**Background**

An equipment integrator supplies relief and supply teams who carry loads on foot where no vehicle can go. It needs a wearable lower-body power exoskeleton: a powered frame, worn on the back and along both legs, that takes a load to the ground. The integrator fits each one out for one customer's site, with that customer's load rack and walking settings.

**Goals**

- Carry a 50 kg payload at 4 km/h for two hours on one battery, at 48 V and an average of 250 W.
- Leave the wearer no more than a quarter of the payload to bear, in any direction.
- Either leg carries the payload alone over a whole stride, from 20° behind the wearer to 20° ahead.
- Climb stairs and a high step. Hips bend 100° forward and 20° back, and knees 100°.
- If power fails, or the wearer presses a stop, the legs hold the load. It can then be let down by hand.
- The battery is changed in the field without tools.

**Constraints**

- Volume: 60 a year. Build cost: at most €30,000 each.
- Mass: at most 30 kg with battery, without payload.
- Width: at most 650 mm with the legs straight, to pass a 700 mm door.
- Lower-leg length adjusts by at least 50 mm.
- The existing load rack bolts on with two M8 screws 107 mm apart and, 329 mm above them, two M4 screws 140 mm apart. Its load is up to 200 mm deep and sits behind everything else on the back.
- Outdoor use in rain. Wading is not required.

The designer's answer:

**What a load behind the back asks of a hip**

The payload has to sit behind the battery, so I keep everything on the back thin. The cells lie flat in two layers, 38 mm deep together, and the electronics pack is 46 mm deep. That puts the middle of a 200 mm load 371 mm behind the hip axis: 50 × 9.81 × 0.371 = 182 N m. Frame, pack, battery and the standing side's hip unit, about 13 kg at 0.2 m, add 26; the other hip unit is roughly balanced by its own leg, swung forward. So the hips must hold 208 N m: half each with both feet down, all of it on one for about 40 % of a cycle.

The obvious drive is a motor and reducer in each joint. A 0.75 N m motor would need 208 / 0.75 = 277:1, which still leaves 36 rpm, fast enough. But that means four motors, four large reducers and four brakes, and the cost aim rules against it. I choose oil instead. One motor and pump in each hip feeds a hip and a knee cylinder, and the valves that steer them are also the brakes. The price is that hip and knee share one flow.

The motor drives a 0.45 mL gear pump directly. It gives about 9.2 MPa at rated torque and 17.5 MPa at peak, where its relief valve sets the limit. A 28 mm bore has 616 mm², so the hip cylinder pushes 5.7 kN rated and 10.8 kN peak. It slopes through the housing at about 33° and works a 40 mm crank, whose lever is 31.3 mm when upright: 177 N m rated, 337 peak. Using the knee's 20 mm bore here too would save parts, but 5.5 kN × 31.3 mm is 172 N m at peak, short of 208.

Upright, one hip alone therefore runs above its rating. With 208 N m for 40 % of the cycle, 104 for 20 % and nothing in swing, the mean for heating is about 140 N m, under the 177 upright. But the lever shrinks as the leg trails, to 20.1 mm at 18° back and 18.6 at 20°, where the rating is only 5.7 kN × 18.6 mm = 106 N m; so the motor's heat must still be worked out from its pressure over a whole stride.

The knee cylinder's lever is 22 mm with the knee straight, 44 at best and 39 at 90°, where it gives 114 N m rated and 215 peak. A high step asks about 200 for payload, frame and battery, 60 kg some 340 mm behind the knee, and about 30 more for the two hip units; even that needs the wearer to lean until the load is over the hip. The knee is powered only in straightening; the wearer bends it against the throttled oil.

**Holding the load when the current stops**

Without current, both valves shut the load-bearing side of their cylinders on leak-free seats. The hip's other side opens to the tank, so the wearer can still bring a leg forward. The stop button cuts the contactor that feeds the motors and leaves the logic on. Manual overrides, reached with a pin through the rear cover, let the load down. Shock valves at 210 bar protect both cylinders.

The tank must take what the cylinders displace: 8.5 mL at the hip and 24 mL at the knee, plus about 4 for heat. Its membrane sweeps 43. Nitrogen behind it pushes oil into the knee cylinder when a swing outruns the pump, which at best leverage straightens the knee at 227 / 44 = 5.2 rad/s.

**Letting the leg follow the wearer**

Each leg has six axes, and only hip flexion and knee are driven. Driving sideways swing as well would take 60 × 9.81 × 0.24 = 141 N m for payload, frame and battery alone, and a third cylinder per leg, so I leave it passive. Both hip links are half-lapped on one central 20 mm shaft; separate pivots would double shaft, stops and mountings. Near upright, a spring draws the legs in with about 8 N m, and the rest of that side moment falls to the wearer.

Hip and knee turn in pairs of GE 15 spherical plain bearings. The hip rod's peak puts 5.4 kN on each before the leg's own load, against 17 kN dynamic. The hip yoke is 42CrMo4, because I estimate 350 MPa at the edge of its bore at every step, too much for aluminium over a long life. Cheeks, thigh, knee fork and shank are 7075. The ankle post slides in the shank and locks at seven holes, 10 mm apart. Those holes break its front and rear, where knee torque bends it most, so it too is 42CrMo4.

The load reaches the ground through a cross on two 10 mm pins and a 6 mm foot plate under a bought boot. The bracket stands directly over a 200 kg load cell, which sees about 78 kg of suit and payload standing on one leg.

**Sixty a year, left and right**

At this volume tooling has little to pay it back. Most structural pieces are milled from 7075 plate and bar, with pocket corners a cutter can reach. The 4 mm back and pelvis plates are laser-cut, the pack is folded sheet, and each hood is two flat sides welded to a rolled strip. The hip covers have bays, bosses and louvres and are handed, so moulding would need separate left and right tools; I have them printed in PA12 with 2.5 mm walls. Only the tank membrane gets a mould, a simple one in nitrile that serves both sides. Rods, pistons, glands and pins are turned.

Stators, rotors, pumps, cartridge valves, filters, seals, bearings, servo drives, sensors, cells, buckles and boots are bought.

**Hoses, cables and order of work**

Two short hoses serve the hip cylinder inside the housing. One 5 mm bore hose loops out of the hood's nose in a guard sleeve to the knee, with a thin cable beside it to a board in the thigh. The foot's lead has six coils in the shank, π × 15.2 × 6 = 287 mm of wire, which draw out by the 60 mm of adjustment. One harness a side carries power and signals from the pelvis to the hip.

The pelvis block, pivot and links go together first. Each hip frame is built on the bench on its inner cheek: manifold and motor, stops, shaft, cylinder with yoke, outer cheek. Three M6 screws then hold it to its link. Drive, board, hood and covers follow, then thigh, knee, ankle and boot; then, with hood and lid off again, hoses, filling and bleeding; last the pack, battery, belt and straps. The filter unscrews from below through a hole in the cover. The set screws on the hip shaft are reached from above with the hood off.

**Against the brief**

The changes asked for below are not yet in the model that follows; all of them hold up its release.

- 50 kg at 4 km/h: to be tested. Upright, the hip moves at 116 / 31.3 = 3.7 rad/s when it has the flow to itself.
- Two hours, 48 V, 250 W: the battery holds 48 × 12.5 = 600 Wh against 500 needed. The average draw is to be tested.
- Wearer bears at most a quarter (123 N): to be tested vertically. Fore and aft the free ankle leaves balance to the wearer, and upright that misses: even at the top of the shoulder straps, 1.48 m above the ankle with the leg let out, it takes 208 / 1.48 = 141 N. The wearer must lean to bring the load in, which the buyer is asked about below. Sideways I estimate 75 to 150 N on one leg, so the worst case misses. This is the price of passive side swing. The wearer must be taught to set the standing foot in under the load: with the leg 5° in, the ankle, 974 mm below the pivot, comes in by 85 of its 240 mm, and 150 N falls to about 97, to be tested. Neither a lock nor a stronger abduction spring would do: locked, the frame would tip about the ankle, which rolls freely, and the spring runs from link to link, so what it takes off the standing leg it puts on the free one.
- One leg over the whole stride: missed. At 20° back the hip's peak is 201 N m against 208; from about 19° the other foot must be down, or the wearer must lean. The yoke's crank must sit 5° lower, which makes that 10.8 kN × 22.3 mm = 241 N m and leaves 110° forward. Upright, the straight knee gives at most 5.5 kN × 22 mm = 121 N m and the ankle nothing, so there too the wearer must lean to bring the load over the foot. The free ankle passes no moment and, with the shank at its longest, lies 440 mm below the knee and 830 below the hip, so a straight knee gets 208 × 440 / 830 = 110 N m. That is too near 121 to rely on; the 22 mm bore asked for below makes it 17.5 MPa × 380 mm² × 22 mm = 146. The lean remains, as the load lies behind the heel: does the buyer accept it?
- Stairs: to be tested. High step: missed on one leg alone, since it asks about 230 N m and the knee gives 215 at peak; the trailing foot must push, or the wearer lean further. The knee must get a 22 mm bore, for 17.5 MPa × 380 mm² × 39 mm = 259 N m, at the cost of a sixth of its speed. That fills 8.5 + 29 + 4 = 41.5 of the tank's 43 mL, to be checked with hot oil.
- Hip 100° forward and 20° back, knee 100°: met, with 115°, 25° and 120°.
- Holds without power, let down by hand: provided by valves and overrides. On one straight leg the knee's shock valve opens at 21 MPa × 314 mm² × 22 mm = 145 N m, and 110 reach the knee; the hip's opens at 21 MPa × 616 mm² × 18.6 mm = 241 N m at 20° back, against 208; leakage, and what the straight knee holds before its shock valve opens, to be tested. After a stop the logic still has power, so it must also switch the valves off; that too is to be tested. No program may stand between button and brakes: the button must also cut the 24 V to the hip boards, which feed the valves.
- Battery without tools: met with the rack off, by two rails, a blind-mate dock and one thumb screw. With the rack on, to be tested: the battery must lift 114 mm, past the rack's upper screws. Its stays may well block that, and the rack comes off only with tools; so the rails must lie crosswise and let the battery out sideways.
- Mass, 30 kg: to be weighed. My budget is 24 kg, but link estimates add up to 5.5 + 3.8 + 2 × 9.2 = 27.7 kg.
- Width, 650 mm: met, 551 over the housings and about 580 over the cable loops.
- Leg length, 50 mm: met, 60.
- Load rack: met; its four threads are in the pelvis block, two M8 107 mm apart, and 329 mm higher in the back plate, two M4 140 mm apart.
- Rain: to be tested. Gaskets, gel over the leg boards, mesh behind the vents and drain holes are there for it.
- €30,000: not costed; the parts list must be priced for 60 a year before release. One pump per leg, one shared pivot and almost no tooling serve it.

design.py (build123d, millimetres) builds the pieces and their assembly, and ends with product, the parts list, where each made piece names the folder of its shop programs. Its other words: bodies: what moves as one, the first standing still; joins: how the copies of a body hold; joints: a tree, each at 0 in the pose drawn; stops: copies that meet at the end of a range; loops: pins that close a linkage; springs: their two ends; cables: drawn only; order: each copy with the way it comes from, and how far; show: about six seconds of the product at work; stands: false if it is held, hung or bolted down; bends: pressed aside as the other moves; yearly: how many are made in a year; spec: the ratings, loads, sizes and flows of such a product; drives: what moves each axis; tools: tool points with their payload; balances: it walks, flies, swims or balances; tolerances: datums, sizes and fits that matter, by piece. Part 1 of 6:

FILE: design.py
"""Hydraulic load-carrying leg exoskeleton: a back frame, two hip power units and two six-axis legs. The wearer faces -y; his left is +x."""

import math
from collections import defaultdict, namedtuple
from contextlib import contextmanager
from functools import cache, partial

from build123d import *


# ---------------------------------------------------------------- Skeleton
PIVOT_Z = 1030  # abduction pivot above the floor
HIP_X, HIP_DROP = 240, 184  # hip axis beside and below that pivot
SPINDLE_Y, THIGH_TOP = 18, -55  # leg rotation axis behind, and thigh's top below, the hip axis
KNEE = (-3, -390)  # y, z from the hip axis
SHANK_Y, SHANK = 6, 380  # shank's axis behind the knee; knee to ankle
ROLL_DROP, ROLL_HEIGHT = 24, 56  # ankle roll axis below the flexion axis, and above the ground
BOOT_IN = 62  # boot's middle inside the leg's plane
RANGE = {"abduction": (-15, 45), "hip": (-25, 115), "rotation": (-25, 25), "knee": (0, 120), "ankle": (-40, 25), "roll": (-20, 20)}
POSE = {  # outward, forward, toe out, bent, toe up and sole out are positive
    "left": {"abduction": 1.5, "hip": -0.5, "rotation": -5, "knee": 6, "ankle": 7, "roll": -1.5},
    "right": {"abduction": 1, "hip": -1, "rotation": 13, "knee": 1, "ankle": 2, "roll": -1},
}
SIDES = {"left": 1, "right": -1}
PLAY, LEAD = 0.1, 0.5  # end play of pivots; lead-in chamfer
EDGE_BREAK = 0.3  # on the square edges of pieces that are too large to tumble

# ---------------------------------------------------------------- Back frame: x, and height above the pivot
LINK_Y, LINK_T, LINK_HUB, LINK_LAP, LINK_END_H, LINK_POCKET = 211, 32, 40, 50, 48, 14  # hip links
WASHER_T, WASHER_D, CAP_T = 1, 76, 8  # thrust washers and pivot cap
PIVOT_D, PIVOT_BUSH, PIVOT_HEAD = 20, (20, 23, 15), (26, 8)
STOP_R, STOP_D, STOP_L, STOP_IN_CAP = 28, 10, 70, 4  # abduction stop dowel below the pivot, shut in between block and cap
SPRING_POST, SPRING_Y, SPRING_D, SPRING_WIRE, SPRING_COILS = (62, -42), 248, 20, 3, 25  # the spring is still taut with both legs right in
PELVIS_W, PELVIS_T, PELVIS_LOW, PELVIS_TOP, PELVIS_FLOOR = 256, 40, -44, 74, 5
PLATE_T, PLATE_SEAM, PLATE_WAIST, PLATE_TOP = 4, 17, 152, 423
PELVIS_REAR = LINK_Y - LINK_T / 2 - PLAY - WASHER_T
PLATE_REAR = PELVIS_REAR - PELVIS_T
PLATE_FRONT = PLATE_REAR - PLATE_T
STRAP_SLOTS, STRAP_SLOT = (73, 92), (6, 30)
WINDOW_R, WINDOW_W, WINDOW_ARC = 42, 26, 46  # kidney window over the pivot
RACK_BOLT, RACK_STAY, LOAD_DEEP = (53.5, 63), (70, 392), 200  # where a load rack bolts to the pelvis block and the back plate; the load's depth
SOCKET_Z = -14  # harness sockets in the pelvis block's sides
SOCKET_HOLE, SOCKET_FLANGE, SOCKET_PITCH = 20, (28, 3), 22.6  # square flange of an M23 connector
LUMBAR_T, LUMBAR_TOP, LUMBAR_W, LUMBAR_FLAT, LUMBAR_LIP = 3, -42, 200, 76, 26
LIP_HOLES, LIP_HOLE_D, LIP_HOLE_PITCH, LIP_HOLE_DROP = 5, 4, 12, 14  # a row in the lumbar panel's lip
PACK_W, PACK_H, PACK_D, PACK_T, PACK_GAP, PACK_LID_T = 280, 300, 46, 2, 12, 2
PACK_SCREWS, PACK_SCREW_H, PACK_HOLE = (-66, -41, 41, 66), 15, 20  # in the pack's bottom
PACK_GASKET, GASKET_GAP = (6, 3), 2  # width and free thickness of the lid's foam gasket, and what the walls leave it
POST_X, POST_YS = 55, (-110, -10, 136)  # standoffs between the pack's floor and lid
CONTROLLER, CONTROLLER_AT, BOARD_T, STANDOFF_H = (110, 60), (0, 50), 1.6, 6
CONTROLLER_PLUGS = {"Supply": (-49, 2), "Stop button": (49, 8), "Contactor coil": (49, -5), "left": (-18, -23), "right": (18, -23)}
CONVERTER_AT, CONTACTOR_AT, FUSE_AT, LEG_FUSE_AT, UNIT_PITCH = (0, -40), (-100, -90), (96, -50), (0, -84), 56
RAIL_L, RAIL_W, RAIL_NECK, RAIL_H = 120, 24, 14, 8  # battery rails
RAIL_LEAD, RAIL_TAPER, SLOT_FLARE = 3, 6, 12  # rails and slots each lead in by 3 a side, over these lengths
CELLS, CELL_PAD, CELL_GAP = (216, 205, 38), (150, 30, 3), 2.2  # 13 x 5 cells in two layers; the foam strips round them, and what the walls leave those
BATTERY_WALL, BATTERY_LID_T, BATTERY_Y, BATTERY_FOOT, THUMB_Y = 2.5, 3, -5, 9, 126
WIRING_BAY, PARTITION, BATTERY_LEDGE, BATTERY_LIP, BATTERY_GASKET = 30, 2, 4, 6.5, (16, 3)  # the gasket lies on the ledge and on the cells' edge, and the lid seats on the lip round it
DOCK, DOCK_NOSE, DOCK_Z, DOCK_PITCH = (38, 24, 36), (16, 9, 14), 27, 29  # blind-mate connector, which the battery meets at the foot of its rails
RECEPTACLE, RECEPTACLE_FLANGE, RECEPTACLE_PITCH = (22, 15, 22), (26, 34, 3), 25  # its half in the battery

# ---------------------------------------------------------------- Harness
PAD_T, STRAP_T, WEB_T, WING_T = 12, 5, 1.5, 2
STRAP_X, STRAP_W, WEB_W = 132, 68, 38
STRAP_ROOT, STRAP_RISE, STRAP_R, STRAP_DROP, HANG_LOOP = 383, 62, 25, 235, 26
STRAP_SCREWS = (14, 31)  # above the strap's root
KEEPER, KEEPER_ZS = (14, 15), (333, 364)  # bands round each shoulder strap: their width, and their ends behind it
PAD_PANEL, PAD_PANEL_Z, PAD_SCREW = (50, 124), 334, (0, 386)
PAD_SPACER = (4.3, 9, PAD_T)  # in the pad, under the panel's screw
LOOP_L, LOOP_FREE, LADDER_PITCH, LOWER_TAIL, LOWER_TURN = 28, 6, 24, 238, 43
WING_SCREW, WING_PITCH, STRAP_BAR = 57, 12, (38, 12, 3)  # a bar clamps each lower strap and its wing to the back plate
CHEST, BELT_W, BELT_TAIL = (85, 25), 50, 193
CHEST_LEAN, CHEST_Z, CHEST_BAR = 20, 270, 26
BELT_BACK, BELT_TURN, BELT_RS, BELT_SLANT, BELT_TIP, BELT_LOW = 100, 122, (40, 20), 89, 28, -249
FACING_T, FACING_SEAM, FACING_START, BELT_WEB_W = 1, 7, 16, 26  # each wing of the belt has a facing, sewn inside its edges, and webbing along its middle
CUFF_AT, CUFF_T, CUFF_FLAT, CUFF_R, CUFF_REAR = (7, -258), 4, 30, 80, 165
CUFF_FLAP_R, CUFF_FLAP, CUFF_TIP = 48, 106, 46
CUFF_TILT = {"left": -4, "right": 15}  # each cuff swivels on its sleeve
CUFF_BRACKET, CUFF_PITCH, CUFF_PLATE, CUFF_STRAP_W = (28, 64, 10), 44, (24, 92, 3), 30
CUFF_SLEEVE, CUFF_FLANGE, CUFF_SQUEEZE = (6.2, 10), (16, 1), 0.2  # the screw clamps the sleeve to the bracket; its flange presses the leather lightly, for friction
CUFF_RIVET_PITCH, RIVET_D, RIVET_HEAD = 76, 4, (8, 1.2)

# ---------------------------------------------------------------- Hip unit: x across, y back and z up from the hip axis
CHEEK_GAP, CHEEK_T, CHEEK_HUB, CHEEK_POCKET, REBATE = 31, 12, 21, 8, 2
CHEEK_OUT, CHEEK_BOLT_SEAT, CHEEK_SCREW_SEAT = CHEEK_GAP / 2 + CHEEK_T, 8, 5.5
CHEEK_RELIEF, RELIEF_W, RELIEF_L, BARREL_SWING = 4, 25, 134, (27, 37)  # room in the cheeks for the hip barrel, and its slopes
BEARING, BEARING_OUTER_W, BEARING_BALL = (15, 26, 12), 9, 22  # spherical plain bearing GE 15 at hip and knee
MOTOR_BEARING = (8, 16, 5)  # 688
BEARING_SEAT, MOTOR_SEAT = BEARING[1] - 0.02, MOTOR_BEARING[1] + 0.02  # N7; a slip fit for retaining compound
SEAT_DEPTH, SEAT_SHOULDER = (BEARING[2] + BEARING_OUTER_W) / 2, BEARING[1] - 2
CYLINDER_PIVOT, CRANK, CRANK_W = (177, 79), (38, -12.5), 25
HIP_STOP, HIP_STOP_D = (37.5, 23.5), 16  # extension stop
FLEX_STOP_R, FLEX_STOP_WAY, FLEX_STOP_D = 23, 105, 12  # flexion stop, which the yoke's nose meets
DOWEL_D, BLOCK_DOWEL_L, STOP_DOWEL_L = 8, 16, 45  # the stops' dowels are shut in between the cheeks
DOWEL_SEAT = DOWEL_D - 0.03  # S7, for a dowel that only its press holds
HIP_BOLTS = [(LINK_Y - 10, 15), (LINK_Y + 10, 15), (LINK_Y, 49)]  # through cheeks and manifold into the hip link
BLOCK_DOWELS, BLOCK_SCREW = [(143, 17), (LINK_Y, 19)], (165, 30)  # the dowels carry each cheek's moment into the manifold
DOWEL_SLIP, DOWEL_POSITION = DOWEL_D + 0.02, 0.02  # F7, their holes in the manifold; the zone that the axis of each of their holes keeps to
HOOD_T, HOOD_NOSE, HOOD_R, HOOD_END, HOOD_EYE = 2, (-27, 34), 77, 122, (23, 41)
HOOD_TOP = HOOD_NOSE[1] + HOOD_R
HOOD_SCREWS, DRIVE_SCREWS = [(60, 17), (108, 17), (108, 57)], [(133, 19), (178, 55)]
SEAM_SCREW_Y, COVER_SCREW_Z = 183, 69  # a screw on each side of the seam
LID_SCREWS = [(SEAM_SCREW_Y, 101), (161, 110)]  # into the outer cheek
COVER_SCREWS = [(146, 72), (158, 15), (SEAM_SCREW_Y, COVER_SCREW_Z)]
COVER_IN, COVER_OUT, COVER_FRONT, COVER_REAR, COVER_SEAM, COVER_TOP, COVER_WALL = 49.5, 32.5, 118, 300, 88, 122, 2.5
COVER_BEVEL, COVER_CORNER = 6, (20, 32)  # the outer rear corner is cut off
LID_LIP, COVER_KNUCKLES, KNUCKLE = (1.8, 7, 4), (28, 65, 96, 110), (8, 12)  # the lid's lip: proud, high and over the cover; bosses on the outer rear edge
LID_LUG_X, LID_LUG_Y, LID_LUG_Z = -30, 136, 81  # lugs of the lid at the rear and the inner wall
FAN, FAN_AT, FAN_PITCH, FAN_BOSS, FAN_BOSS_D = (40, 10), (-4, 207), 32, 2, 8  # it blows down on the manifold
VENT_W, VENTS, VENTS_AT, LOUVRES, LOUVRES_AT = 4, (40, 10, 12), (FAN_AT[0], 213), (48, 11, 5), (156, 48)  # slots in the lid and in the inner wall: length, pitch and number
MESH_T, MESH_RIM, SPLASH_WALL = 0.5, 3, (1.5, 132, 211, 97)  # water-repellent mesh behind all slots; the wall that shields the board: thickness, front, rear and lower edge
BAY_IN, BAY_FRONT, BAY_TOP = 70.5, 231, 102  # bay for the tank's dome, behind the hip link
HARNESS_D, HARNESS_Y, HARNESS_WAY, HARNESS_BOSS = 10, 268, -30, 12  # the harness enters in the seam of cover and lid
GROMMET_NECK, GROMMET_D, GROMMET_T, GROMMET_SQUEEZE = 14, 18, 2, 0.5  # the lid squeezes the grommet on to the harness
HIP_BOARD, HIP_BOARD_AT, HIP_BOARD_SCREWS, HIP_BOARD_SPACER = (66, 42), (171, 93), (143, 185), 6  # on the inner cheek
HIP_PLUGS = {"Valves": (1, -14.4), "Harness": (1, -3.1), "Fan": (1, 5.7), "Pump sensor": (1, 14.5), "Load pin": (1, 0), "Leg": (-1, 12.5), "Encoder": (-1, -8.2), "Drive": (-1, -16.7)}  # rear or front edge, and place along it
BLOCK_NOSE, BLOCK_FRONT, BLOCK_REAR, BLOCK_LOW, BLOCK_TOP = (131, 20), 178, 270, 8, 54  # manifold
BLOCK_MID, LINK_TOP = (BLOCK_LOW + BLOCK_TOP) / 2, BLOCK_LOW + LINK_END_H
HIP_VALVE_Z, KNEE_VALVE_Z, SHOCK_Y = 20, 42, 188
VALVE_CAVITY, SHOCK_CAVITY = [(13, 13.5), (12, 24.5), (11, 34), (10, 43)], [(9, 16.5), (8, 23)]  # bores and their depths, behind M14 x 1 and M10 x 1
CAVITY_THREAD = 9.6  # deeper than a cartridge's by the tap's lead, so that its head seats on the mouth seal
SHOCK_HEAD, FILTER_HEAD, OVERRIDE = (16, 3), (17.5, 3), (5, 1)  # diameter and height
WAY_B, WAY_P, WAY_T = 238.5, 248.5, 259.5  # y of the rod side, pressure and tank drillings
PORT_A, PORT_B, PORT_K, LANE_X = 202, 226, (-2, 222), 10.5  # hose ports, and the lanes beside the cavities
FILTER_AT, FILTER_CAVITY, FILTER_BOSS = (20, 245.5), [(11, 37), (8, 43)], (29.5, 232, 258)  # the cavity lies behind M12 x 1; the boss's side, front and rear
SENSOR_X, SENSOR_L, FILL_AT = 22.5, 12, (-10, 202)
TANK, TANK_AT, TANK_FLOOR, TANK_ROOM, TANK_RIM = (64, 60, 14.5), (263.5, 38.5), 2.5, (49, 45, 8), 3.5  # the tank, and the lid's flange; their room and its corners; screws from the edge
DOME, DOME_CORNER, DOME_WALL, DOME_TOP_WALL, CHARGE_Z = (50, 46, 22), 9, 2, 6, -11  # the lid's gas dome, whose top wall takes the charging valve
MEMBRANE_T, MEMBRANE_RIM, MEMBRANE_BEAD, MEMBRANE_DEEP, MEMBRANE_SEAT = 1, 2, 2, 11.5, 0.8  # it sweeps 43 mL; the cylinders take 33, and 60 K of heat 4 more
PUMP, PUMP_Y, PUMP_SCREW, PUMP_PILOT, PUMP_SEAL = (31, 36, 16), 257, (11, 9), (20, 1.5), (12, 18, 3)
MOTOR_D, MOTOR_L, MOTOR_FLOOR, MOTOR_CAP, MOTOR_CAP_D = 54, 47.5, 6, 5.5, 51
STATOR_D, STATOR_L, STATOR_Z, STATOR_BORE, ROTOR_BORE = 50, 25, 11, 35, 26
ENCODER_D, ENCODER_H, ENCODER_EAR, ENCODER_BOARD_D, ENCODER_PITCH, ENCODER_GAP = 32, 13, (21, 35), 26, 19, 4.8
HIP_ENCODER_WAY, KNEE_ENCODER_WAY, ENCODER_LEAD = 38, -80, 8  # where the caps' ears point; height of their leads

# ---------------------------------------------------------------- Cylinders: z along the barrel from the hip barrel's pin
Ram = namedtuple("Ram", "d bore rod seat end rod_l")  # diameters of barrel, bore, rod and the gland's seat; where the bore ends; the rod between its studs
RAMS = {"hip": Ram(38, 28, 12, 31, 100, 109), "knee": Ram(30, 20, 10, 22, 102, 111)}
BARREL_TAIL, BORE_FLOOR, MOUTH_L, MOUTH_THREAD, CAP_PORT, KNEE_PORT = -12, 9, 23, 7.5, 10, 4
RELIEF, SPOT_FACES = 5, {5: (10, 0.7), 8: (13, 1.5)}  # the bore is relieved at the rod port, so that the piston seal passes it; flats for the M5 and M8 fittings
STEM_D, STEM_END, STEM_CONE, STEM_SPIGOT, STEM_PIN = 16, -104, (-17, -3), (8, 12), 3
PISTON_L, STUD_L, SHIM_T, GLAND_HEAD = 12, 11, 1.5, 4
GLAND_GROOVE, BACKUP_T = (7, 4, 1.6), 1.4  # start, width and depth of the groove for a 2 mm O-ring and, on its air side, a back-up ring
PISTON_SEAL, GUIDE_RING = (3, 2.2, 2.45), (6.5, 4, 1.5)  # where each groove starts, its width and its depth
PISTON_SLOT, ROD_FLATS, SPANNER_HOLE = (3, 1.5), (1, 4), (3, 3)  # where piston, rod and gland are held to tighten them
STUD_RING, STUD_SEAT, STUD_RELIEF = (6.5, 1), (8.2, 3), (6.6, 2)  # an O-ring in the thread's relief seals the piston on its stud
STUD_LAND, SEAL_LEAD = (8.15, 1), 20  # a land on the stud keeps that ring behind the piston's lead-in; the angle of a lead-in for an O-ring, to ISO 3601-2
CUP, WIPER = (8, 5), (6, 3)  # rod seal and wiper: how much wider than the rod, and how long
EYE_R, EYE_W, EYE_L, PIN_D, PIN_BUSH = 10, 16, 24, 10, (10, 12, 15)
SLOT_W = EYE_W + 0.6  # forks that take a rod eye or the ankle cross

# ---------------------------------------------------------------- Leg
YOKE_W, YOKE_HUB, YOKE_SLOT, YOKE_LOW, YOKE_PIN_Z = 30, 14, -23, -50, -37
YOKE_NOSE = [(15, 0, 6.5), (29, 0, 3), (29, 9, 4)]  # along the flexion stop's face, behind it, and the corner's radius
YOKE_SCREW_WAY = 75  # degrees up from the rear: the set screws sit where the hub carries little
SPINDLE_D, SPINDLE_COLLAR, SPINDLE_L, SPINDLE_BUSH_DEPTH = 20, 28, 88, 70
TWIST_PIN_OFF, TWIST_PIN_Z = 7, -134  # a dowel in the thigh lies in the spindle's groove: it keeps the leg on, and limits its rotation
THIGH_W, THIGH_FRONT, THIGH_REAR, THIGH_KINK, THIGH_ROUND = 30, 2, 33, (-205, -300), (12, 4)
THIGH_LUG, THIGH_LUG_R, LUG_SLOT, TONGUE_W, TONGUE_R = (68, -73), 15, 13, 16, 44
THIGH_IMU_Z, LEG_BOARD, LEG_BOARD_Z, LEG_BOARD_PITCH, LEG_COVER = -318, (15, 56), -190, 48, (16, 10)
LEG_ROOF, LEG_POST_D, LEG_PLUG_ROW = 1.5, 6.4, (13, 39, 6.5)  # the cover's roof and posts; what the plugs take of the gel round them
LEG_PLUGS = {name: 16.5 - 6.6 * k for k, name in enumerate(("Leg", "Knee pressure", "Thigh sensor", "Shank sensor", "Encoder", "Heel"))}  # up the leg board
THIGH_POCKETS = [(11, -152, -226, SLOT_W, 5.5), (-5, -286, -338, SLOT_W, 5.5), (17, -216, -258, 8, 3.5), (9, -248, -296, 8, 3.5), (34, -60, -146, SLOT_W, 5.5)]  # floor, top, bottom, width, corners; the narrow ones take the leads, the last lightens it
FORK_W, FORK_GAP, FORK_HUB, FORK_WEB, FORK_WEB_TOP, FORK_SLOT, FORK_LOW, FORK_PIN_Z = 40, 17, 20, -13, -16, -64, -98, -83
FORK_FRONT, FORK_BRIDGE, FORK_TOP, FORK_LAND = -24, -17.4, 30, (36, 50)  # the bridge carries the extension stop's pad; the thigh's shoulders meet the land at full flexion
KNEE_LUG, KNEE_CAP, KNEE_CAP_Z, KNEE_CAP_SCREWS, KNEE_CAP_RECESS = (16, -41), (28, 88, 15), -18, (-35, -53), (60, 7, 1.5)
KNEE_PAD, KNEE_PAD_Z, FOOT_LEAD_Z = (16, 10, 3), 24, -23  # the pad is squeezed by 0.6 on a straight knee
IMU, IMU_PITCH = (14, 24, 6), 17
TUBE_SPIGOT, TUBE_TOP_D, TUBE_LOW_D, TUBE_END, TUBE_BORE = (24, 30), 36, 27.5, -268, 14
ANKLE_POST_D, ANKLE_POST_PLAY, ANKLE_POST_L, LENGTH_PIN_Z, LENGTH_HOLES, LENGTH_PITCH = 20, 0.08, 196, -255, 7, 10
KEYWAY, KEY_SCREW_Z = (5, 1.8), -230  # a screw's tip in the post's keyway keeps the post in, and its holes in line, while the length is set
COIL_ROOM, LEAD_COIL, LEAD_COIL_Z = (19, -106), (15.2, 6), (-118, -148)  # the foot's lead is coiled above the post: the room's bore and top; the coil's diameter, turns and ends
LEAD_GRIP, KNEE_CAP_BUSH = (2.5, 6, 6), (5.5, 6.5, 3)  # a split bush grips the lead above and below its coil; bore, diameter and length
ANKLE_W, ANKLE_DEEP, ANKLE_FLOOR, ANKLE_TOP, ANKLE_BOLT_Z, ANKLE_POST_Z = 30, 34, 12, 63, 53, 24
CROSS_LAND, CROSS_FOOT, ROLL_PAD, ROLL_SQUEEZE = (9, 16), 9, (16, 10, 10), 1
SHROUD_LOW, SHROUD_TOP, SHROUD_WALL = (42, 40, 72), (110, 35, 54), 2.5  # z, width, depth
SHROUD_ROUND, SHROUD_WIPER_T, SHROUD_SCREWS = 3, 1.5, [(x, y) for x in (-5, 5) for y in (-18.5, 18.5)]
SHROUD_SLEEVE, SOLE_BUSH, PACK_BUSH = (6.2, 10, 4), (5, 7, 6), (17.5, PACK_HOLE, 18)  # bore, diameter and length
OUTSOLE_T, MIDSOLE_T, FOOT_PLATE_T, FOOT_PLATE_END, SOLE_EAR = 5, 7, 6, -150, 80
SOLE_CELLS, CELL_D, CELL_H, CELL_BUTTON = {"heel": (0, 18), "toe": (0, -122), "bracket": (BOOT_IN, 0)}, 24, 4, (8, 0.5)  # the foot plate rests on these three, and the leg stands right on one
SOLE_PLATE, EAR_PLATE = (64, 48, 3), (27, 40, 3)  # each cell stands on a plate; the soft foam round them only keeps dirt out
BOOT_SCREWS, BRACKET_SCREWS = [(x, y) for x in (-22, 22) for y in (54, -85)], [(x, y) for x in (-9, 9) for y in (-10, 10)]
HEEL_BOARD, HEEL_AT, HEEL_PITCH, HEEL_SPACER, HEEL_CASE_H = (28, 52), (BOOT_IN, 51), 44, 4, 16
HEEL_GASKET, HEEL_GAP, HEEL_LEAD, HEEL_GROMMET = 1.5, 1, (0, 8), (2.5, 7, 8.6)  # foam, and what the case leaves it; the grommet's bore, neck and rim
BOOT_SOLE, BOOT_SEAM, BOOT_STUD = 10, (0.8, 1.5), (-39.5, -29, 31)  # the seam round the upper: proud and high; a stud on the inner side
BOOT_ROWS = [(10, -221, 79, 47, 37), (25, -217, 80, 47, 38), (38, -194, 79, 44, 37), (50, -140, 77, 40, 36), (63, -96, 74, 37, 35), (78, -66, 71, 34, 33), (94, -50, 70, 32, 32)]  # z, toe, heel, half widths
FOOT_TOP = OUTSOLE_T + MIDSOLE_T + FOOT_PLATE_T - ROLL_HEIGHT
ROLL_SEAT = ROLL_SQUEEZE - CROSS_FOOT - ROLL_PAD[2]
ROLL_FLOOR = CROSS_FOOT * math.cos(math.radians(RANGE["roll"][1])) + EYE_W / 2 * math.sin(math.radians(RANGE["roll"][1]))


# ================================================================ Sketch and feature helpers
X, Y, Z = Vector(1, 0, 0), Vector(0, 1, 0), Vector(0, 0, 1)
UP, DOWN = (Align.CENTER, Align.CENTER, Align.MIN), (Align.CENTER, Align.CENTER, Align.MAX)
COARSE = {3: 0.5, 4: 0.7, 5: 0.8, 6: 1, 8: 1.25}
REAMER_SHORT = 0.5  # of a blind hole's depth
Hub = namedtuple("Hub", "u v r")
Bore = namedtuple("Bore", "at along d depth kind pitch thread sink blind")
Strip = namedtuple("Strip", "t edge bends holes k", defaults=((), (), 0.5))


def polar(r, degrees):
    return r * math.cos(math.radians(degrees)), r * math.sin(math.radians(degrees))


def turned(u, v, degrees):
    return tuple(Vector(u, v).rotate(Axis.Z, degrees))[:2]


def grid(centre, dx, dy):
    return sorted({(centre[0] + i * dx / 2, centre[1] + j * dy / 2) for i in (-1, 1) for j in (-1, 1)})


def both_sides(points):
    return [(s * p[0], *p[1:]) for p in points for s in (1, -1)]


def symmetric(*half):
    """The corners of a whole outline from those of its right half, bottom to top."""
    return [*half, *[(-p[0], *p[1:]) for p in half[::-1] if p[0]]]


def outline(*nodes):
    """A face within corners (u, v) or (u, v, fillet) and round Hubs, anticlockwise."""
    centres = [Vector(n[0], n[1]) for n in nodes]
    radii = [n.r if isinstance(n, Hub) else 0 for n in nodes]
    lines = []
    for k in range(len(nodes)):
        a, b, ra, rb = centres[k - 1], centres[k], radii[k - 1], radii[k]
        out = (b - a).normalized().rotate(Axis.Z, -math.degrees(math.acos((ra - rb) / (b - a).length)))
        lines.append([a + out * ra, b + out * rb])
    arcs = []
    for node, corner, into, away in zip(nodes, centres, lines, lines[1:] + lines[:1]):
        first, second = (into[1] - into[0]).normalized(), (away[1] - away[0]).normalized()
        if not isinstance(node, Hub) and len(node) > 2:
            back = node[2] * math.tan(math.radians(first.get_angle(second)) / 2)
            into[1], away[0] = corner - first * back, corner + second * back
        if (into[1] - away[0]).length > 1e-6:
            arcs.append(Edge.make_tangent_arc(into[1], first, away[0]))
    face = Face(Wire(arcs + [Edge.make_line(a, b) for a, b in lines if (a - b).length > 1e-6]))
    return face if face.normal_at().Z > 0 else -face


def lathe_section(*points):
    """The half section (diameter, z) of a turned piece."""
    return Face(Wire.make_polygon([(d / 2, 0, z) for d, z in points]))


def drilled(at, along, d, depth, blind=False, sink=0):
    return Bore(Vector(at), Vector(along), d, depth, "drill", 0, 0, sink, blind)


def reamed(at, along, d, depth, blind=False, lead=LEAD):
    return Bore(Vector(at), Vector(along), d, depth, "ream", 0, 0, d + 2 * lead if lead else 0, blind)


def tapped(at, along, d, thread, pitch=None, depth=None, through=False):
    pitch = pitch or COARSE[d]
    return Bore(Vector(at), Vector(along), d, thread if through else depth or thread + 3 * pitch, "tap", pitch, thread, 0, not through)


def pilot(hole):
    """The drill that makes a hole, or that goes before its tap or reamer."""
    return round({"drill": hole.d, "tap": hole.d - hole.pitch + 0.01, "ream": hole.d - 0.2}[hole.kind], 1)


def cut_holes(holes):
    """Drills, taps and reams the piece that is being built; blind holes end in the drill's point."""
    for hole in holes:
        mouth = [(hole.sink, 0), (hole.d, (hole.sink - hole.d) / 2)] if hole.sink else [(hole.d, 0)]
        full = hole.depth if not hole.blind or hole.kind == "drill" else hole.thread or hole.depth - REAMER_SHORT
        foot = [(pilot(hole), full), (pilot(hole), hole.depth)] if full < hole.depth else []
        tip = hole.depth + hole.blind * pilot(hole) / 2 / math.tan(math.radians(59))
        plane = Plane(hole.at, z_dir=hole.along)
        revolve(plane.location * lathe_section((0, 0), *mouth, (hole.d, full), *foot, (0, tip)), Axis(hole.at, hole.along), mode=Mode.SUBTRACT)


def allowance(strip, angle, r):
    return math.radians(abs(angle)) * (r + strip.k * strip.t)


def strip_edges(strip, u):
    """The two edges of a flat strip at u."""
    for a, b in zip(strip.edge, strip.edge[1:]):
        if u <= b[0] + 1e-6:
            return [p + (q - p) * (u - a[0]) / (b[0] - a[0]) for p, q in zip(a[1:], b[1:])]


def fold(strip, at=Location()):
    """Adds a bent strip to the piece that is being built, and gives the frame of its last flat. It starts along x and is t thick along z.
    edge: stations (u, low, high) of the flat; bends: (u where it starts, angle, inner radius); holes: (u, v, d) in the flats."""
    done = strip.edge[0][0]
    for start, angle, r in [*strip.bends, (strip.edge[-1][0], 0, 0)]:
        if start - done > 1e-6:
            rows = [(u, *strip_edges(strip, u)) for u in (done, *[e[0] for e in strip.edge if done + 1e-6 < e[0] < start - 1e-6], start)]
            rim = Wire.make_polygon([(u, low) for u, low, _ in rows] + [(u, high) for u, low, high in rows[::-1] if high - low > 1e-6])
            flat = Face(rim, [Wire.make_circle(d / 2, Plane((u, v, 0))) for u, v, d in strip.holes if done < u < start])
            extrude(at * flat, strip.t, dir=Plane(at).z_dir)
        if angle:
            done, height = start + allowance(strip, angle, r), strip.t + r if angle > 0 else -r
            turn = lambda part: Pos(start, 0, height) * Rot(0, -angle * part, 0) * Pos(-start, 0, -height)
            across = lambda low, high: Face(Wire.make_polygon([(start, low, 0), (start, high, 0), (start, high, strip.t), (start, low, strip.t)]))
            stations = [start, *[e[0] for e in strip.edge if start + 1e-6 < e[0] < done - 1e-6], done]
            for a, b in zip(stations, stations[1:]):
                parts = [(u, (u - start) / (done - start)) for u in (a + (b - a) * k / 8 for k in range(9))]
                sections = [at * turn(part) * across(*strip_edges(strip, u)) for u, part in parts]
                if strip_edges(strip, a) == strip_edges(strip, b):
                    revolve(sections[0], Axis((start, 0, height), (0, -angle, 0)).located(at), abs(angle) * (b - a) / (done - start))
                else:
                    loft(sections)
            at = at * turn(1) * Pos(start - done, 0, 0)
    return at


def band(t, width, *runs, holes=()):
    """A strip of one width from runs that are lengths, or bends (angle, inner radius)."""
    u, bends = 0, []
    for run in runs:
        if isinstance(run, tuple):
            bends.append((u, *run))
        u += allowance(Strip(t, ()), *run) if isinstance(run, tuple) else run
    return Strip(t, [(0, -width / 2, width / 2), (u, -width / 2, width / 2)], bends, holes)


def folded(strip):
    with BuildPart() as piece:
        fold(strip)
    return piece.part


def mirrored(part, plane=Plane.YZ):
    with BuildPart() as piece:
        add(part)
        mirror(about=plane, mode=Mode.REPLACE)
    return piece.part


def round_holes(points, d):
    with Locations(*points):
        Circle(d / 2, mode=Mode.SUBTRACT)


def side_edges(builder):
    """The outer edges of a link's two side faces."""
    faces = builder.faces().sort_by(Axis.X)
    return [*faces[0].outer_wire().edges(), *faces[-1].outer_wire().edges()]


# ================================================================ Back frame
PLATE_SCREWS = both_sides([(121, 9), (121, -36)])
SPINE_SCREWS = both_sides([(30, 63), (52, 63)])
LUMBAR_SCREWS = [*both_sides([(83, -54)]), (0, -104)]
SOCKET_SCREWS = grid((0, 0), SOCKET_PITCH, SOCKET_PITCH)
PACK_Z = PELVIS_TOP + PACK_H / 2
SPACER_SCREWS = both_sides([(POST_X, PACK_Z + POST_YS[-1])])
PACK_SCREW_Z = PELVIS_T - PACK_GAP - PACK_SCREW_H
STOP_IN_BLOCK = STOP_L - STOP_IN_CAP - LINK_T - 2 * (WASHER_T + PLAY)
PELVIS_HOLES = [
    reamed((0, 0, PELVIS_T), -Z, PIVOT_D, PELVIS_T),
    reamed((0, -STOP_R, 0), Z, STOP_D, STOP_IN_BLOCK + 0.4, blind=True),
    drilled((0, -STOP_R, PELVIS_T), -Z, 5, 8),  # lets the air out, and a punch in
    *[tapped((x, y, 0), Z, 8, 14) for x, y in both_sides([RACK_BOLT])],
    *[tapped((x, y, PELVIS_T), -Z, 5, 10) for x, y in PLATE_SCREWS + SPINE_SCREWS],
    *[tapped((x, PELVIS_TOP, PACK_SCREW_Z), -Y, 5, 12) for x in PACK_SCREWS],
    drilled((0, PELVIS_TOP, PACK_SCREW_Z), -Y, PACK_HOLE, 20, blind=True),
    *[drilled((s * PELVIS_W / 2, SOCKET_Z, PELVIS_T / 2), -s * X, SOCKET_HOLE, 14) for s in (1, -1)],
    *[tapped((s * PELVIS_W / 2, SOCKET_Z + y, PELVIS_T / 2 + z), -s * X, 3, 7) for y, z in SOCKET_SCREWS for s in (1, -1)],
]


@cache
def make_pelvis_block():
    half = PELVIS_W / 2
    with BuildPart() as block:
        with BuildSketch():
            add(outline(*symmetric((half, PELVIS_LOW, 6), (half, 22, 6), (PLATE_WAIST / 2, 50, 10), (PLATE_WAIST / 2, PELVIS_TOP, 3))))
        extrude(amount=PELVIS_T)
        with BuildSketch(Plane.XY.offset(PELVIS_FLOOR)):  # wiring room round the pivot's pillar
            add(outline(*symmetric((18, 19, 12), (18, PELVIS_LOW + 5, 7), (half - 14, PELVIS_LOW + 5, 7), (half - 14, 23, 7), (54, 56, 7))))
        extrude(amount=PELVIS_T, mode=Mode.SUBTRACT)
        cut_holes(PELVIS_HOLES)
    return block.part


PELVIS_PLATE_HOLES = [tapped((x, y, PLATE_T), -Z, 4, PLATE_T, through=True) for x, y in LUMBAR_SCREWS]


@cache
def make_pelvis_plate():
    with BuildPart() as plate:
        with BuildSketch():
            add(outline(*symmetric((72, -158, 12), (98, -112, 20), (98, PELVIS_LOW - 2, 6), (PELVIS_W / 2 + 2, PELVIS_LOW - 2, 6), (PELVIS_W / 2 + 2, PLATE_SEAM))))
            round_holes([(0, 0)], PIVOT_HEAD[0] + 0.5)  # it comes off over the shaft's head, for the wiring
            round_holes(PLATE_SCREWS, 5.5)
            with Locations(*both_sides([(x, -2) for x in STRAP_SLOTS])):
                SlotOverall(STRAP_SLOT[1], STRAP_SLOT[0], rotation=90, mode=Mode.SUBTRACT)
            with Locations(*both_sides([(39, -95)])):  # lightening behind the belt
                RectangleRounded(58, 82, 12, mode=Mode.SUBTRACT)
        extrude(amount=PLATE_T)
        cut_holes(PELVIS_PLATE_HOLES)
    return plate.part


HARNESS_SCREWS = both_sides([(STRAP_X, STRAP_ROOT + h) for h in STRAP_SCREWS])
BAR_HOLES = grid((0, 0), WING_PITCH, 0)
WING_SCREWS = both_sides([(STRAP_X + x, WING_SCREW) for x, _ in BAR_HOLES])
BACK_PLATE_HOLES = [tapped((x, y, PLATE_T), -Z, 4, PLATE_T, through=True) for x, y in HARNESS_SCREWS + WING_SCREWS + both_sides([RACK_STAY]) + [PAD_SCREW]]


@cache
def make_back_plate():
    waist = PLATE_WAIST / 2
    with BuildPart() as plate:
        with BuildSketch():
            add(outline(*symmetric((PELVIS_W / 2 + 2, PLATE_SEAM), (143, 48, 8), (143, 68, 8), (waist, 78, 12), (waist, 300, 40), (158, STRAP_ROOT, 12), (158, PLATE_TOP, 8), (85, PLATE_TOP, 20), (40, 400, 30))))
            SlotArc(Edge.make_circle(WINDOW_R, start_angle=90 - WINDOW_ARC / 2, end_angle=90 + WINDOW_ARC / 2), WINDOW_W, mode=Mode.SUBTRACT)
            round_holes(SPINE_SCREWS + SPACER_SCREWS, 5.5)
            with Locations((0, 328)):  # lightening behind the pad
                RectangleRounded(68, 92, 20, mode=Mode.SUBTRACT)
        extrude(amount=PLATE_T)
        cut_holes(BACK_PLATE_HOLES)
    return plate.part


LUMBAR = Strip(LUMBAR_T, [(0, 4 - LUMBAR_W / 2, LUMBAR_W / 2 - 4), (4, -LUMBAR_W / 2, LUMBAR_W / 2), (LUMBAR_FLAT + 16, -LUMBAR_W / 2, LUMBAR_W / 2), (LUMBAR_FLAT + LUMBAR_LIP, 12 - LUMBAR_W / 2, LUMBAR_W / 2 - 12)],
               [(LUMBAR_FLAT, 12, 4)], [*[(LUMBAR_TOP - y, x, 4.5) for x, y in LUMBAR_SCREWS], *[(LUMBAR_FLAT + LIP_HOLE_DROP, LIP_HOLE_PITCH * (k - (LIP_HOLES - 1) / 2), LIP_HOLE_D) for k in range(LIP_HOLES)]], 0.43)


@cache
def make_lumbar_panel():
    return folded(LUMBAR)


PIVOT_L = PELVIS_T + LINK_T + 2 * (WASHER_T + PLAY)
PIVOT_SHAFT_HOLES = [tapped((0, 0, PIVOT_L), -Z, 8, 16, depth=45), drilled((0, 0, -PIVOT_HEAD[1]), Z, 6.8, 42, blind=True)]


@cache
def make_pivot_shaft():
    (head, tall), seat, tight, free = PIVOT_HEAD, PELVIS_T - 1, PIVOT_D + 0.03, PIVOT_D - 0.04
    with BuildPart() as shaft:
        revolve(lathe_section((0, -tall), (head - 3, -tall), (head, 1.5 - tall), (head, 0), (tight, 0), (tight, seat), (free, seat + 0.5), (free, PIVOT_L - 1), (free - 1, PIVOT_L), (0, PIVOT_L)), Axis.Z)
        cut_holes(PIVOT_SHAFT_HOLES)
    return shaft.part


@cache
def make_thrust_washer():
    with BuildPart() as washer:
        with BuildSketch():
            Circle(WASHER_D / 2)
            round_holes([(0, 0)], PIVOT_D + 0.4)
            round_holes([(0, -STOP_R)], STOP_D + 0.3)
        extrude(amount=WASHER_T)
    return washer.part


PIVOT_CAP_HOLES = [drilled((0, 0, CAP_T), -Z, 9, CAP_T, sink=17.9), drilled((0, -STOP_R, 0), Z, 5, CAP_T), drilled((0, -STOP_R, 0), Z, STOP_D + 0.1, STOP_IN_CAP - 0.4, blind=True, sink=STOP_D + 1)]


@cache
def make_pivot_cap():
    with BuildPart() as cap:
        Cylinder(LINK_HUB + 2, CAP_T, align=UP)
        cut_holes(PIVOT_CAP_HOLES)
    return cap.part


LINK_END, LINK_END_Z = HIP_X - CHEEK_OUT + REBATE, LINK_TOP - LINK_END_H / 2 - HIP_DROP
LINK_HOLES = [
    reamed((0, 0, LINK_T / 2), -Z, PIVOT_BUSH[1], LINK_T / 2),
    *[tapped((*SPRING_POST, s * LINK_T / 2), -s * Z, 6, 10) for s in (1, -1)],
    *[tapped((LINK_END, z - HIP_DROP, y - LINK_Y), -X, 6, 18) for y, z in HIP_BOLTS],
]


@cache
def make_hip_link():
    low, high = LINK_END_Z - LINK_END_H / 2, LINK_END_Z + LINK_END_H / 2
    first, last = (-90 - limit for limit in RANGE["abduction"])
    slack = math.degrees(0.2 / STOP_R)
    with BuildPart() as link:
        with BuildSketch():
            add(outline((166, low, 30), (LINK_END, low), (LINK_END, high), (186, high, 12), (17, 20), (-17, -20)))
            with Locations(Rot(0, 0, -40)):
                Circle(LINK_HUB)
            fillet([v for v in vertices() if abs(math.hypot(v.X, v.Y) - LINK_HUB) < 0.01], 8)
            SlotArc(Edge.make_circle(STOP_R, start_angle=last + slack, end_angle=first - slack), STOP_D + 0.4, mode=Mode.SUBTRACT)  # the stop dowel runs here
        extrude(amount=LINK_T / 2, both=True)
        with Locations((0, 0, WASHER_T / 2 + PLAY)):  # half lap for the other link's hub
            Cylinder(LINK_LAP, LINK_T, align=DOWN, mode=Mode.SUBTRACT)
        for z in (LINK_T / 2 - LINK_POCKET, -LINK_T / 2):
            with BuildSketch(Plane.XY.offset(z)):
                add(outline((51, -69, 6), (101, -111, 6), (125, -83, 6), (77, -41, 6)))
                add(outline((106, -115, 6), (168, -168, 6), (186, -168, 6), (186, -137, 6), (130, -87, 6)))
            extrude(amount=LINK_POCKET, mode=Mode.SUBTRACT)
        cut_holes(LINK_HOLES)
    return link.part


# ================================================================ Pack and battery
POSTS = both_sides([(POST_X, y) for y in POST_YS])
CONTROLLER_HOLES = grid((0, 0), CONTROLLER[0] - 12, CONTROLLER[1] - 12)
PACK_STANDOFFS = [*[(CONTROLLER_AT[0] + x, CONTROLLER_AT[1] + y) for x, y in CONTROLLER_HOLES], *grid(CONVERTER_AT, UNIT_PITCH, 0), *grid(CONTACTOR_AT, 0, UNIT_PITCH), *grid(FUSE_AT, 0, UNIT_PITCH), *grid(LEG_FUSE_AT, UNIT_PITCH, 0)]
PACK_FLOOR = (PACK_W - 4 * PACK_T, PACK_H - 4 * PACK_T)
PACK_FLOOR_HOLES = [*[(x, y, 5.5) for x, y in POSTS], *[(x, y, 4.2) for x, y in PACK_STANDOFFS]]
SWITCHES, SWITCH_H = {"Stop button": -108, "Main switch": 70}, 25  # in the pack's right wall, the stop button low where the hand finds it
PACK_CASE_HOLES = [drilled((0, -PACK_H / 2, PACK_SCREW_H), Y, PACK_HOLE, PACK_T)]  # near a bend, so it is drilled after folding


def pack_wall(turn):
    """The wall that stands on the floor's edge at that angle: its strip, and where it starts."""
    reach, width = PACK_FLOOR[::-1] if turn % 180 else PACK_FLOOR
    along = lambda height: allowance(Strip(PACK_T, (), k=0.38), 90, PACK_T) + height - 2 * PACK_T
    switch, foot = [(along(SWITCH_H), y, 16.2) for y in SWITCHES.values()], [(along(PACK_SCREW_H), x, 5.5) for x in PACK_SCREWS]
    strip = Strip(PACK_T, [(u, -width / 2, width / 2) for u in (0, along(PACK_D - GASKET_GAP))], [(0, 90, PACK_T)], {0: switch, 90: [], 180: [], 270: foot}[turn], 0.38)
    return strip, Rot(0, 0, turn) * Pos(reach / 2, 0, 0)


@cache
def make_pack_case():
    with BuildPart() as case:
        with BuildSketch():
            Rectangle(*PACK_FLOOR)
            for x, y, d in PACK_FLOOR_HOLES:
                round_holes([(x, y)], d)
        extrude(amount=PACK_T)
        for turn in (0, 90, 180, 270):
            fold(*pack_wall(turn))
        cut_holes(PACK_CASE_HOLES)
    return case.part


PACK_LID_HOLES = [drilled((0, THUMB_Y, PACK_LID_T), -Z, 6.4, PACK_LID_T)]  # for an M5 clinch nut


@cache
def make_pack_lid():
    with BuildPart() as lid:
        with BuildSketch():
            RectangleRounded(PACK_W, PACK_H, 4)
            round_holes(POSTS, 5.5)
            round_holes([DOCK_AT], SOCKET_HOLE + 0.2)
            round_holes(grid(DOCK_AT, DOCK_PITCH, 0), 3.4)
        extrude(amount=PACK_LID_T)
        cut_holes(PACK_LID_HOLES)
    return lid.part


def gasket(size, corner, width, thick):
    with BuildPart() as frame:
        with BuildSketch():
            RectangleRounded(*size, corner)
            Rectangle(*[side - 2 * width for side in size], mode=Mode.SUBTRACT)
        extrude(amount=thick)
    return frame.part


@cache
def make_pack_gasket():
    return gasket((PACK_W, PACK_H), 4, *PACK_GASKET)


RAIL_Y = (POST_YS[0] + POST_YS[1]) / 2

RAIL_HOLES = [drilled((0, y - RAIL_Y, RAIL_H), -Z, 5.5, RAIL_H, sink=11.2) for y in POST_YS[:2]]


@cache
def make_battery_rail():
    with BuildPart() as rail:
        for width, low in ((RAIL_NECK, 0), (RAIL_W, RAIL_H / 2)):
            with BuildSketch(Plane.XY.offset(low)):
                add(outline(*symmetric((width / 2 - RAIL_LEAD, -RAIL_L / 2), (width / 2, RAIL_TAPER - RAIL_L / 2), (width / 2, RAIL_L / 2 - RAIL_TAPER), (width / 2 - RAIL_LEAD, RAIL_L / 2))))
            extrude(amount=RAIL_H - low)
        cut_holes(RAIL_HOLES)
    return rail.part


BATTERY_ROOM = (CELLS[0] + 2 * CELL_GAP + PARTITION + WIRING_BAY, CELLS[1] + 2 * CELL_GAP)
BATTERY, BATTERY_SEAT, BATTERY_RIM = ([side + 2 * more for side in BATTERY_ROOM] for more in (BATTERY_WALL, BATTERY_LEDGE, BATTERY_LEDGE + BATTERY_LIP))
BATTERY_FLOOR, CELLS_X, BAY_X = BATTERY_FOOT + BATTERY_WALL, -(PARTITION + WIRING_BAY) / 2, (BATTERY_ROOM[0] - WIRING_BAY) / 2
CELLS_TOP = BATTERY_FLOOR + CELL_PAD[2] + CELLS[2]
BATTERY_TOP, SLOT_TOP = CELLS_TOP + GASKET_GAP, RAIL_Y + RAIL_L / 2 - BATTERY_Y
BATTERY_SCREWS = [(i * (BATTERY_RIM[0] - BATTERY_LIP) / 6, j * (BATTERY_RIM[1] - BATTERY_LIP) / 6) for i in (-3, -1, 1, 3) for j in (-3, -1, 1, 3) if 3 in (abs(i), abs(j))]
RECEPTACLE_FACE = Plane((BAY_X, -BATTERY[1] / 2, DOCK_Z), x_dir=X, z_dir=-Y)
RECEPTACLE_SCREWS = grid((0, 0), 0, RECEPTACLE_PITCH)
DOCK_AT = (BAY_X, BATTERY_Y - BATTERY[1] / 2 - RECEPTACLE_FLANGE[2] - 3 - DOCK[1] / 2)  # the rails carry the battery; 3 stay free for the receptacle's screw heads


@cache
def make_battery_case():
    low, tab = -BATTERY[1] / 2, THUMB_Y - BATTERY_Y
    with BuildPart() as case:
        with BuildSketch(Plane.XY.offset(BATTERY_FOOT)):
            RectangleRounded(*BATTERY, 3)
        extrude(amount=BATTERY_TOP - BATTERY_FOOT)
        with BuildSketch(Plane.XY.offset(BATTERY_TOP)):  # rim, with a boss under each screw
            RectangleRounded(*BATTERY_RIM, BATTERY_LIP / 2)
        extrude(amount=-5)
        with Locations(*[(x, y, BATTERY_TOP) for x, y in BATTERY_SCREWS]):
            Cylinder(3, 9, align=DOWN)
        with BuildSketch():  # shoes for the rails, and the tab for the thumb screw
            with Locations(*both_sides([(POST_X, low)])):
                Rectangle(RAIL_W + 2 * RAIL_LEAD + 8, SLOT_TOP + 8 - low, align=(Align.CENTER, Align.MIN))
            with Locations((0, tab - 14)):
                SlotOverall(52, 24, rotation=90)
        extrude(amount=BATTERY_FLOOR)
        for size, floor in ((BATTERY_ROOM, BATTERY_FLOOR), (BATTERY_SEAT, CELLS_TOP)):
            with Locations((0, 0, floor)):
                Box(*size, BATTERY_TOP, align=UP, mode=Mode.SUBTRACT)
        with Locations((BAY_X - (WIRING_BAY + PARTITION) / 2, -WIRING_BAY / 2, BATTERY_FLOOR)):  # the leads pass above the partition's end
            Box(PARTITION, BATTERY_ROOM[1] - WIRING_BAY, CELLS_TOP - BATTERY_FLOOR, align=UP)
        with BuildSketch(RECEPTACLE_FACE):  # boss and window for the receptacle
            Rectangle(*RECEPTACLE_FLANGE[:2])
        extrude(amount=-9)
        with BuildSketch(RECEPTACLE_FACE):
            RectangleRounded(RECEPTACLE[0] + 0.6, RECEPTACLE[1] + 0.6, 3)
        extrude(amount=-9, mode=Mode.SUBTRACT)
        for half, bottom, top in ((RAIL_NECK / 2 + 0.4, 0, RAIL_H), (RAIL_W / 2 + 0.4, RAIL_H / 2 - 0.3, RAIL_H + 0.3)):  # T-slots, flared at their open ends
            with BuildSketch(Plane.XY.offset(bottom)):
                with GridLocations(2 * POST_X, 0, 2, 1):
                    add(outline(*symmetric((half + RAIL_LEAD, low), (half, low + SLOT_FLARE), (half, SLOT_TOP))))
            extrude(amount=top - bottom, mode=Mode.SUBTRACT)
        cut_holes([drilled((0, tab, 0), Z, 5.5, BATTERY_FLOOR), *[drilled((x, y, BATTERY_TOP), -Z, 2.3, 9) for x, y in BATTERY_SCREWS], *[drilled(RECEPTACLE_FACE.from_local_coords(p), Y, 2.3, 7.5) for p in RECEPTACLE_SCREWS]])
    return case.part


@cache
def make_battery_lid():
    with BuildPart() as lid:
        with BuildSketch():
            RectangleRounded(*BATTERY_RIM, BATTERY_LIP / 2)
            round_holes(BATTERY_SCREWS, 3.2)
        extrude(amount=BATTERY_LID_T)
    return lid.part


@cache
def make_battery_gasket():
    return gasket([side - 0.6 for side in BATTERY_SEAT], 1, *BATTERY_GASKET)


@cache
def make_cell_pad():
    with BuildPart() as pad:
        with BuildSketch():
            RectangleRounded(*CELL_PAD[:2], 3)
        extrude(amount=CELL_PAD[2])
    return pad.part


def bare_board(size, holes):
    with BuildPart() as board:
        with BuildSketch():
            Rectangle(*size)
            round_holes(holes, 3.2)
        extrude(amount=BOARD_T)
    return board.part


@cache
def make_controller_board():
    return bare_board(CONTROLLER, CONTROLLER_HOLES)


# ================================================================ Harness, belt and cuffs
@cache
def make_back_pad():
    with BuildPart() as pad:
        with BuildSketch():
            add(outline(*symmetric((0, 234, 14), (28, 269, 8), (116, 269, 16), (132, 340, 60), (168, 378, 30), (166, 448, 14), (100, 448, 30), (46, 412, 40))))
            round_holes(SPACER_SCREWS, 13)
            round_holes([PAD_SCREW], PAD_SPACER[1])
        extrude(amount=PAD_T)
    return pad.part


@cache
def make_pad_panel():
    with BuildPart() as panel:
        with BuildSketch():
            RectangleRounded(*PAD_PANEL, 4)
            round_holes([(0, PAD_SCREW[1] - PAD_PANEL_Z)], 4.5)
        extrude(amount=WING_T)
    return panel.part


STRAP_HOLES = [(h, 0, 4.5) for h in STRAP_SCREWS]
STRAP_RUN = band(STRAP_T, STRAP_W, STRAP_RISE, (180, STRAP_R), STRAP_DROP - 40, holes=STRAP_HOLES)
SHOULDER_STRAP = STRAP_RUN._replace(edge=[*STRAP_RUN.edge, (STRAP_RUN.edge[-1][0] + 40, -WEB_W / 2 - 3, WEB_W / 2 + 3)])
SHOULDER_WEBBING = band(WEB_T, WEB_W, STRAP_RISE + HANG_LOOP, (180, STRAP_R + STRAP_T), STRAP_DROP + HANG_LOOP - LOOP_L + LOOP_FREE - 1, holes=STRAP_HOLES)  # stands off the shoulder as a hanging loop
CHEST_STRAP = band(WEB_T, CHEST[1], CHEST[0], (180, STRAP_T / 2), LOOP_L)
WEBBING_LOOP = band(WEB_T, WEB_W, LOOP_L, (180, STRAP_T / 2), LOOP_L)
STRAP_KEEPER = band(FACING_T, KEEPER[0], KEEPER[1], (180, (STRAP_T + WEB_T) / 2), STRAP_W, (180, (STRAP_T + WEB_T) / 2), KEEPER[1])
STRAP_Y = PLATE_REAR - 2 * STRAP_R - STRAP_T / 2  # middle of the hanging strap
LADDER_Z = STRAP_ROOT + STRAP_RISE - STRAP_DROP - LOOP_FREE
LOWER_R = (PLATE_FRONT - WING_T - STRAP_Y - STRAP_T / 2 - 2 * WEB_T) / 2
LOWER_RUN = band(WEB_T, WEB_W, LOWER_TAIL, (180, STRAP_T / 2), LADDER_Z - LADDER_PITCH - LOWER_TURN, (-180, LOWER_R), 2 * (WING_SCREW - LOWER_TURN))  # from its free tail, through the ladder lock, to the wing
LOWER_STRAP = LOWER_RUN._replace(holes=[(LOWER_RUN.edge[-1][0] - WING_SCREW + LOWER_TURN, x, 4.5) for x, _ in BAR_HOLES])
BELT_RUN = band(STRAP_T, 0, BELT_BACK, (BELT_TURN, BELT_RS[0]), BELT_SLANT, (180 - BELT_TURN, BELT_RS[1]), BELT_TIP)
BELT_HALF = BELT_RUN._replace(  # the wings fall to the buckle
    edge=[(0, -116, -44), (BELT_BACK, -116, -44), (BELT_BACK + 58, -182, -66), (BELT_RUN.bends[1][0], -266, -208), *[(BELT_RUN.edge[-1][0] - back, BELT_LOW - BELT_W / 2, BELT_LOW + BELT_W / 2) for back in (BELT_TIP, 0)]],
    holes=[(x, y, 5) for x, y in LUMBAR_SCREWS if x > 0])
BELT_FRONT = PLATE_FRONT - STRAP_T / 2 - (BELT_RS[0] + STRAP_T / 2) * (1 - polar(1, BELT_TURN)[0]) - polar(BELT_SLANT, BELT_TURN)[1] - (BELT_RS[1] + STRAP_T / 2) * (1 + polar(1, BELT_TURN)[0])
BUCKLE_BAR = BELT_BACK + polar(BELT_RS[0] - BELT_RS[1], BELT_TURN)[1] + polar(BELT_SLANT, BELT_TURN)[0] - BELT_TIP - LOOP_FREE


@cache
def make_shoulder_strap():
    return folded(SHOULDER_STRAP)


@cache
def make_shoulder_webbing():
    return folded(SHOULDER_WEBBING)


@cache
def make_webbing_loop():
    return folded(WEBBING_LOOP)


@cache
def make_strap_keeper():
    return folded(STRAP_KEEPER)


@cache
def make_lower_strap():
    return folded(LOWER_STRAP)


@cache
def make_chest_strap():
    return folded(CHEST_STRAP)


# Each belt strap is sewn to the belt and runs round the buckle's bar; its free end folds over and hangs. Let out, the two take the belt from 750 to 1100 round.
BELT_STRAP = band(WEB_T, BELT_W, LOOP_L, (180, STRAP_T / 2), LOOP_FREE + 1)


def belt_tail(s):
    """The strap's free end, seen square to its diagonal fold, and where it starts in the flat."""
    half, length = BELT_W / 2 / math.sqrt(2), BELT_TAIL / math.sqrt(2)
    rows = [(-half, half, half), (half, -half, 3 * half), (length - half, length - 3 * half, length + half), (length + half, length - half, length - half)]
    return Strip(WEB_T, [(u, *sorted((s * low, s * high))) for u, low, high in rows], [(half + 1, -180, WEB_T)]), Pos(BELT_STRAP.edge[-1][0] - 1, 0, 0) * Rot(0, 0, -45 * s)


@cache
def make_belt_strap_left():
    tail, start = belt_tail(1)
    with BuildPart() as strap:
        fold(tail, fold(BELT_STRAP) * start)
    return strap.part


@cache
def make_belt_strap_right():
    return mirrored(make_belt_strap_left(), Plane.XZ)


@cache
def make_strap_bar():
    with BuildPart() as bar:
        with BuildSketch():
            RectangleRounded(*STRAP_BAR[:2], 3)
            round_holes(BAR_HOLES, 4.5)
        extrude(amount=STRAP_BAR[2])
    return bar.part


@cache
def make_strap_wing():
    with BuildPart() as wing:
        with BuildSketch():
            add(outline((80, 42, 5), (134, 20, 5), (153, 20, 5), (153, 74, 5), (74, 90, 5)))
            round_holes(WING_SCREWS[::2], 4.5)
        extrude(amount=WING_T)
    return wing.part


@cache
def make_waist_belt():
    with BuildPart() as belt:
        fold(BELT_HALF)
        mirror(about=Plane.YZ)
        cut_holes([drilled((*LUMBAR_SCREWS[-1], 0), Z, 5, STRAP_T)])
    return belt.part


def belt_layer(t, under, edges, s):
    """A layer on the outside of one wing, over others that are under thick; edges gives its own from the belt's, and s = -1 turns them over for the right."""
    r, first, bend = BELT_RS[0] + STRAP_T + under, BELT_BACK + FACING_START, allowance(BELT_HALF, BELT_TURN - FACING_TURN, BELT_RS[0])
    stretch = allowance(Strip(t, ()), BELT_TURN - FACING_TURN, r) / bend - 1
    stations = [first, *[u for u, *_ in BELT_HALF.edge[:-2] if u > first]]
    edge = [(u - first + stretch * min(u - first, bend), *sorted(s * v for v in edges(*strip_edges(BELT_HALF, u)))) for u in stations]
    return Strip(t, edge, [(0, BELT_TURN - FACING_TURN, r)])


FACING_TURN = FACING_START / allowance(BELT_HALF, 1, BELT_RS[0])
BELT_FACINGS = {name: belt_layer(FACING_T, 0, lambda low, high: (low + FACING_SEAM, high - FACING_SEAM), s) for name, s in SIDES.items()}
BELT_WEBBINGS = {name: belt_layer(WEB_T, FACING_T, lambda low, high: [(low + high + k * BELT_WEB_W) / 2 for k in (-1, 1)], s) for name, s in SIDES.items()}


@cache
def make_belt_facing_left():
    return folded(BELT_FACINGS["left"])


@cache
def make_belt_facing_right():
    return folded(BELT_FACINGS["right"])


@cache
def make_belt_webbing_left():
    return folded(BELT_WEBBINGS["left"])


@cache
def make_belt_webbing_right():
    return folded(BELT_WEBBINGS["right"])


CUFF_FRONT = band(CUFF_T, 0, CUFF_FLAT / 2, (CUFF_FLAP, CUFF_FLAP_R), CUFF_TIP)
CUFF_FRONT = CUFF_FRONT._replace(edge=[(0, -54, 54), (CUFF_FRONT.edge[-1][0] - CUFF_TIP, -54, 54), (CUFF_FRONT.edge[-1][0] - 8, -44, 44), (CUFF_FRONT.edge[-1][0], -32, 32)])
CUFF_BACK = band(CUFF_T, 0, CUFF_FLAT / 2, (CUFF_REAR, CUFF_R))
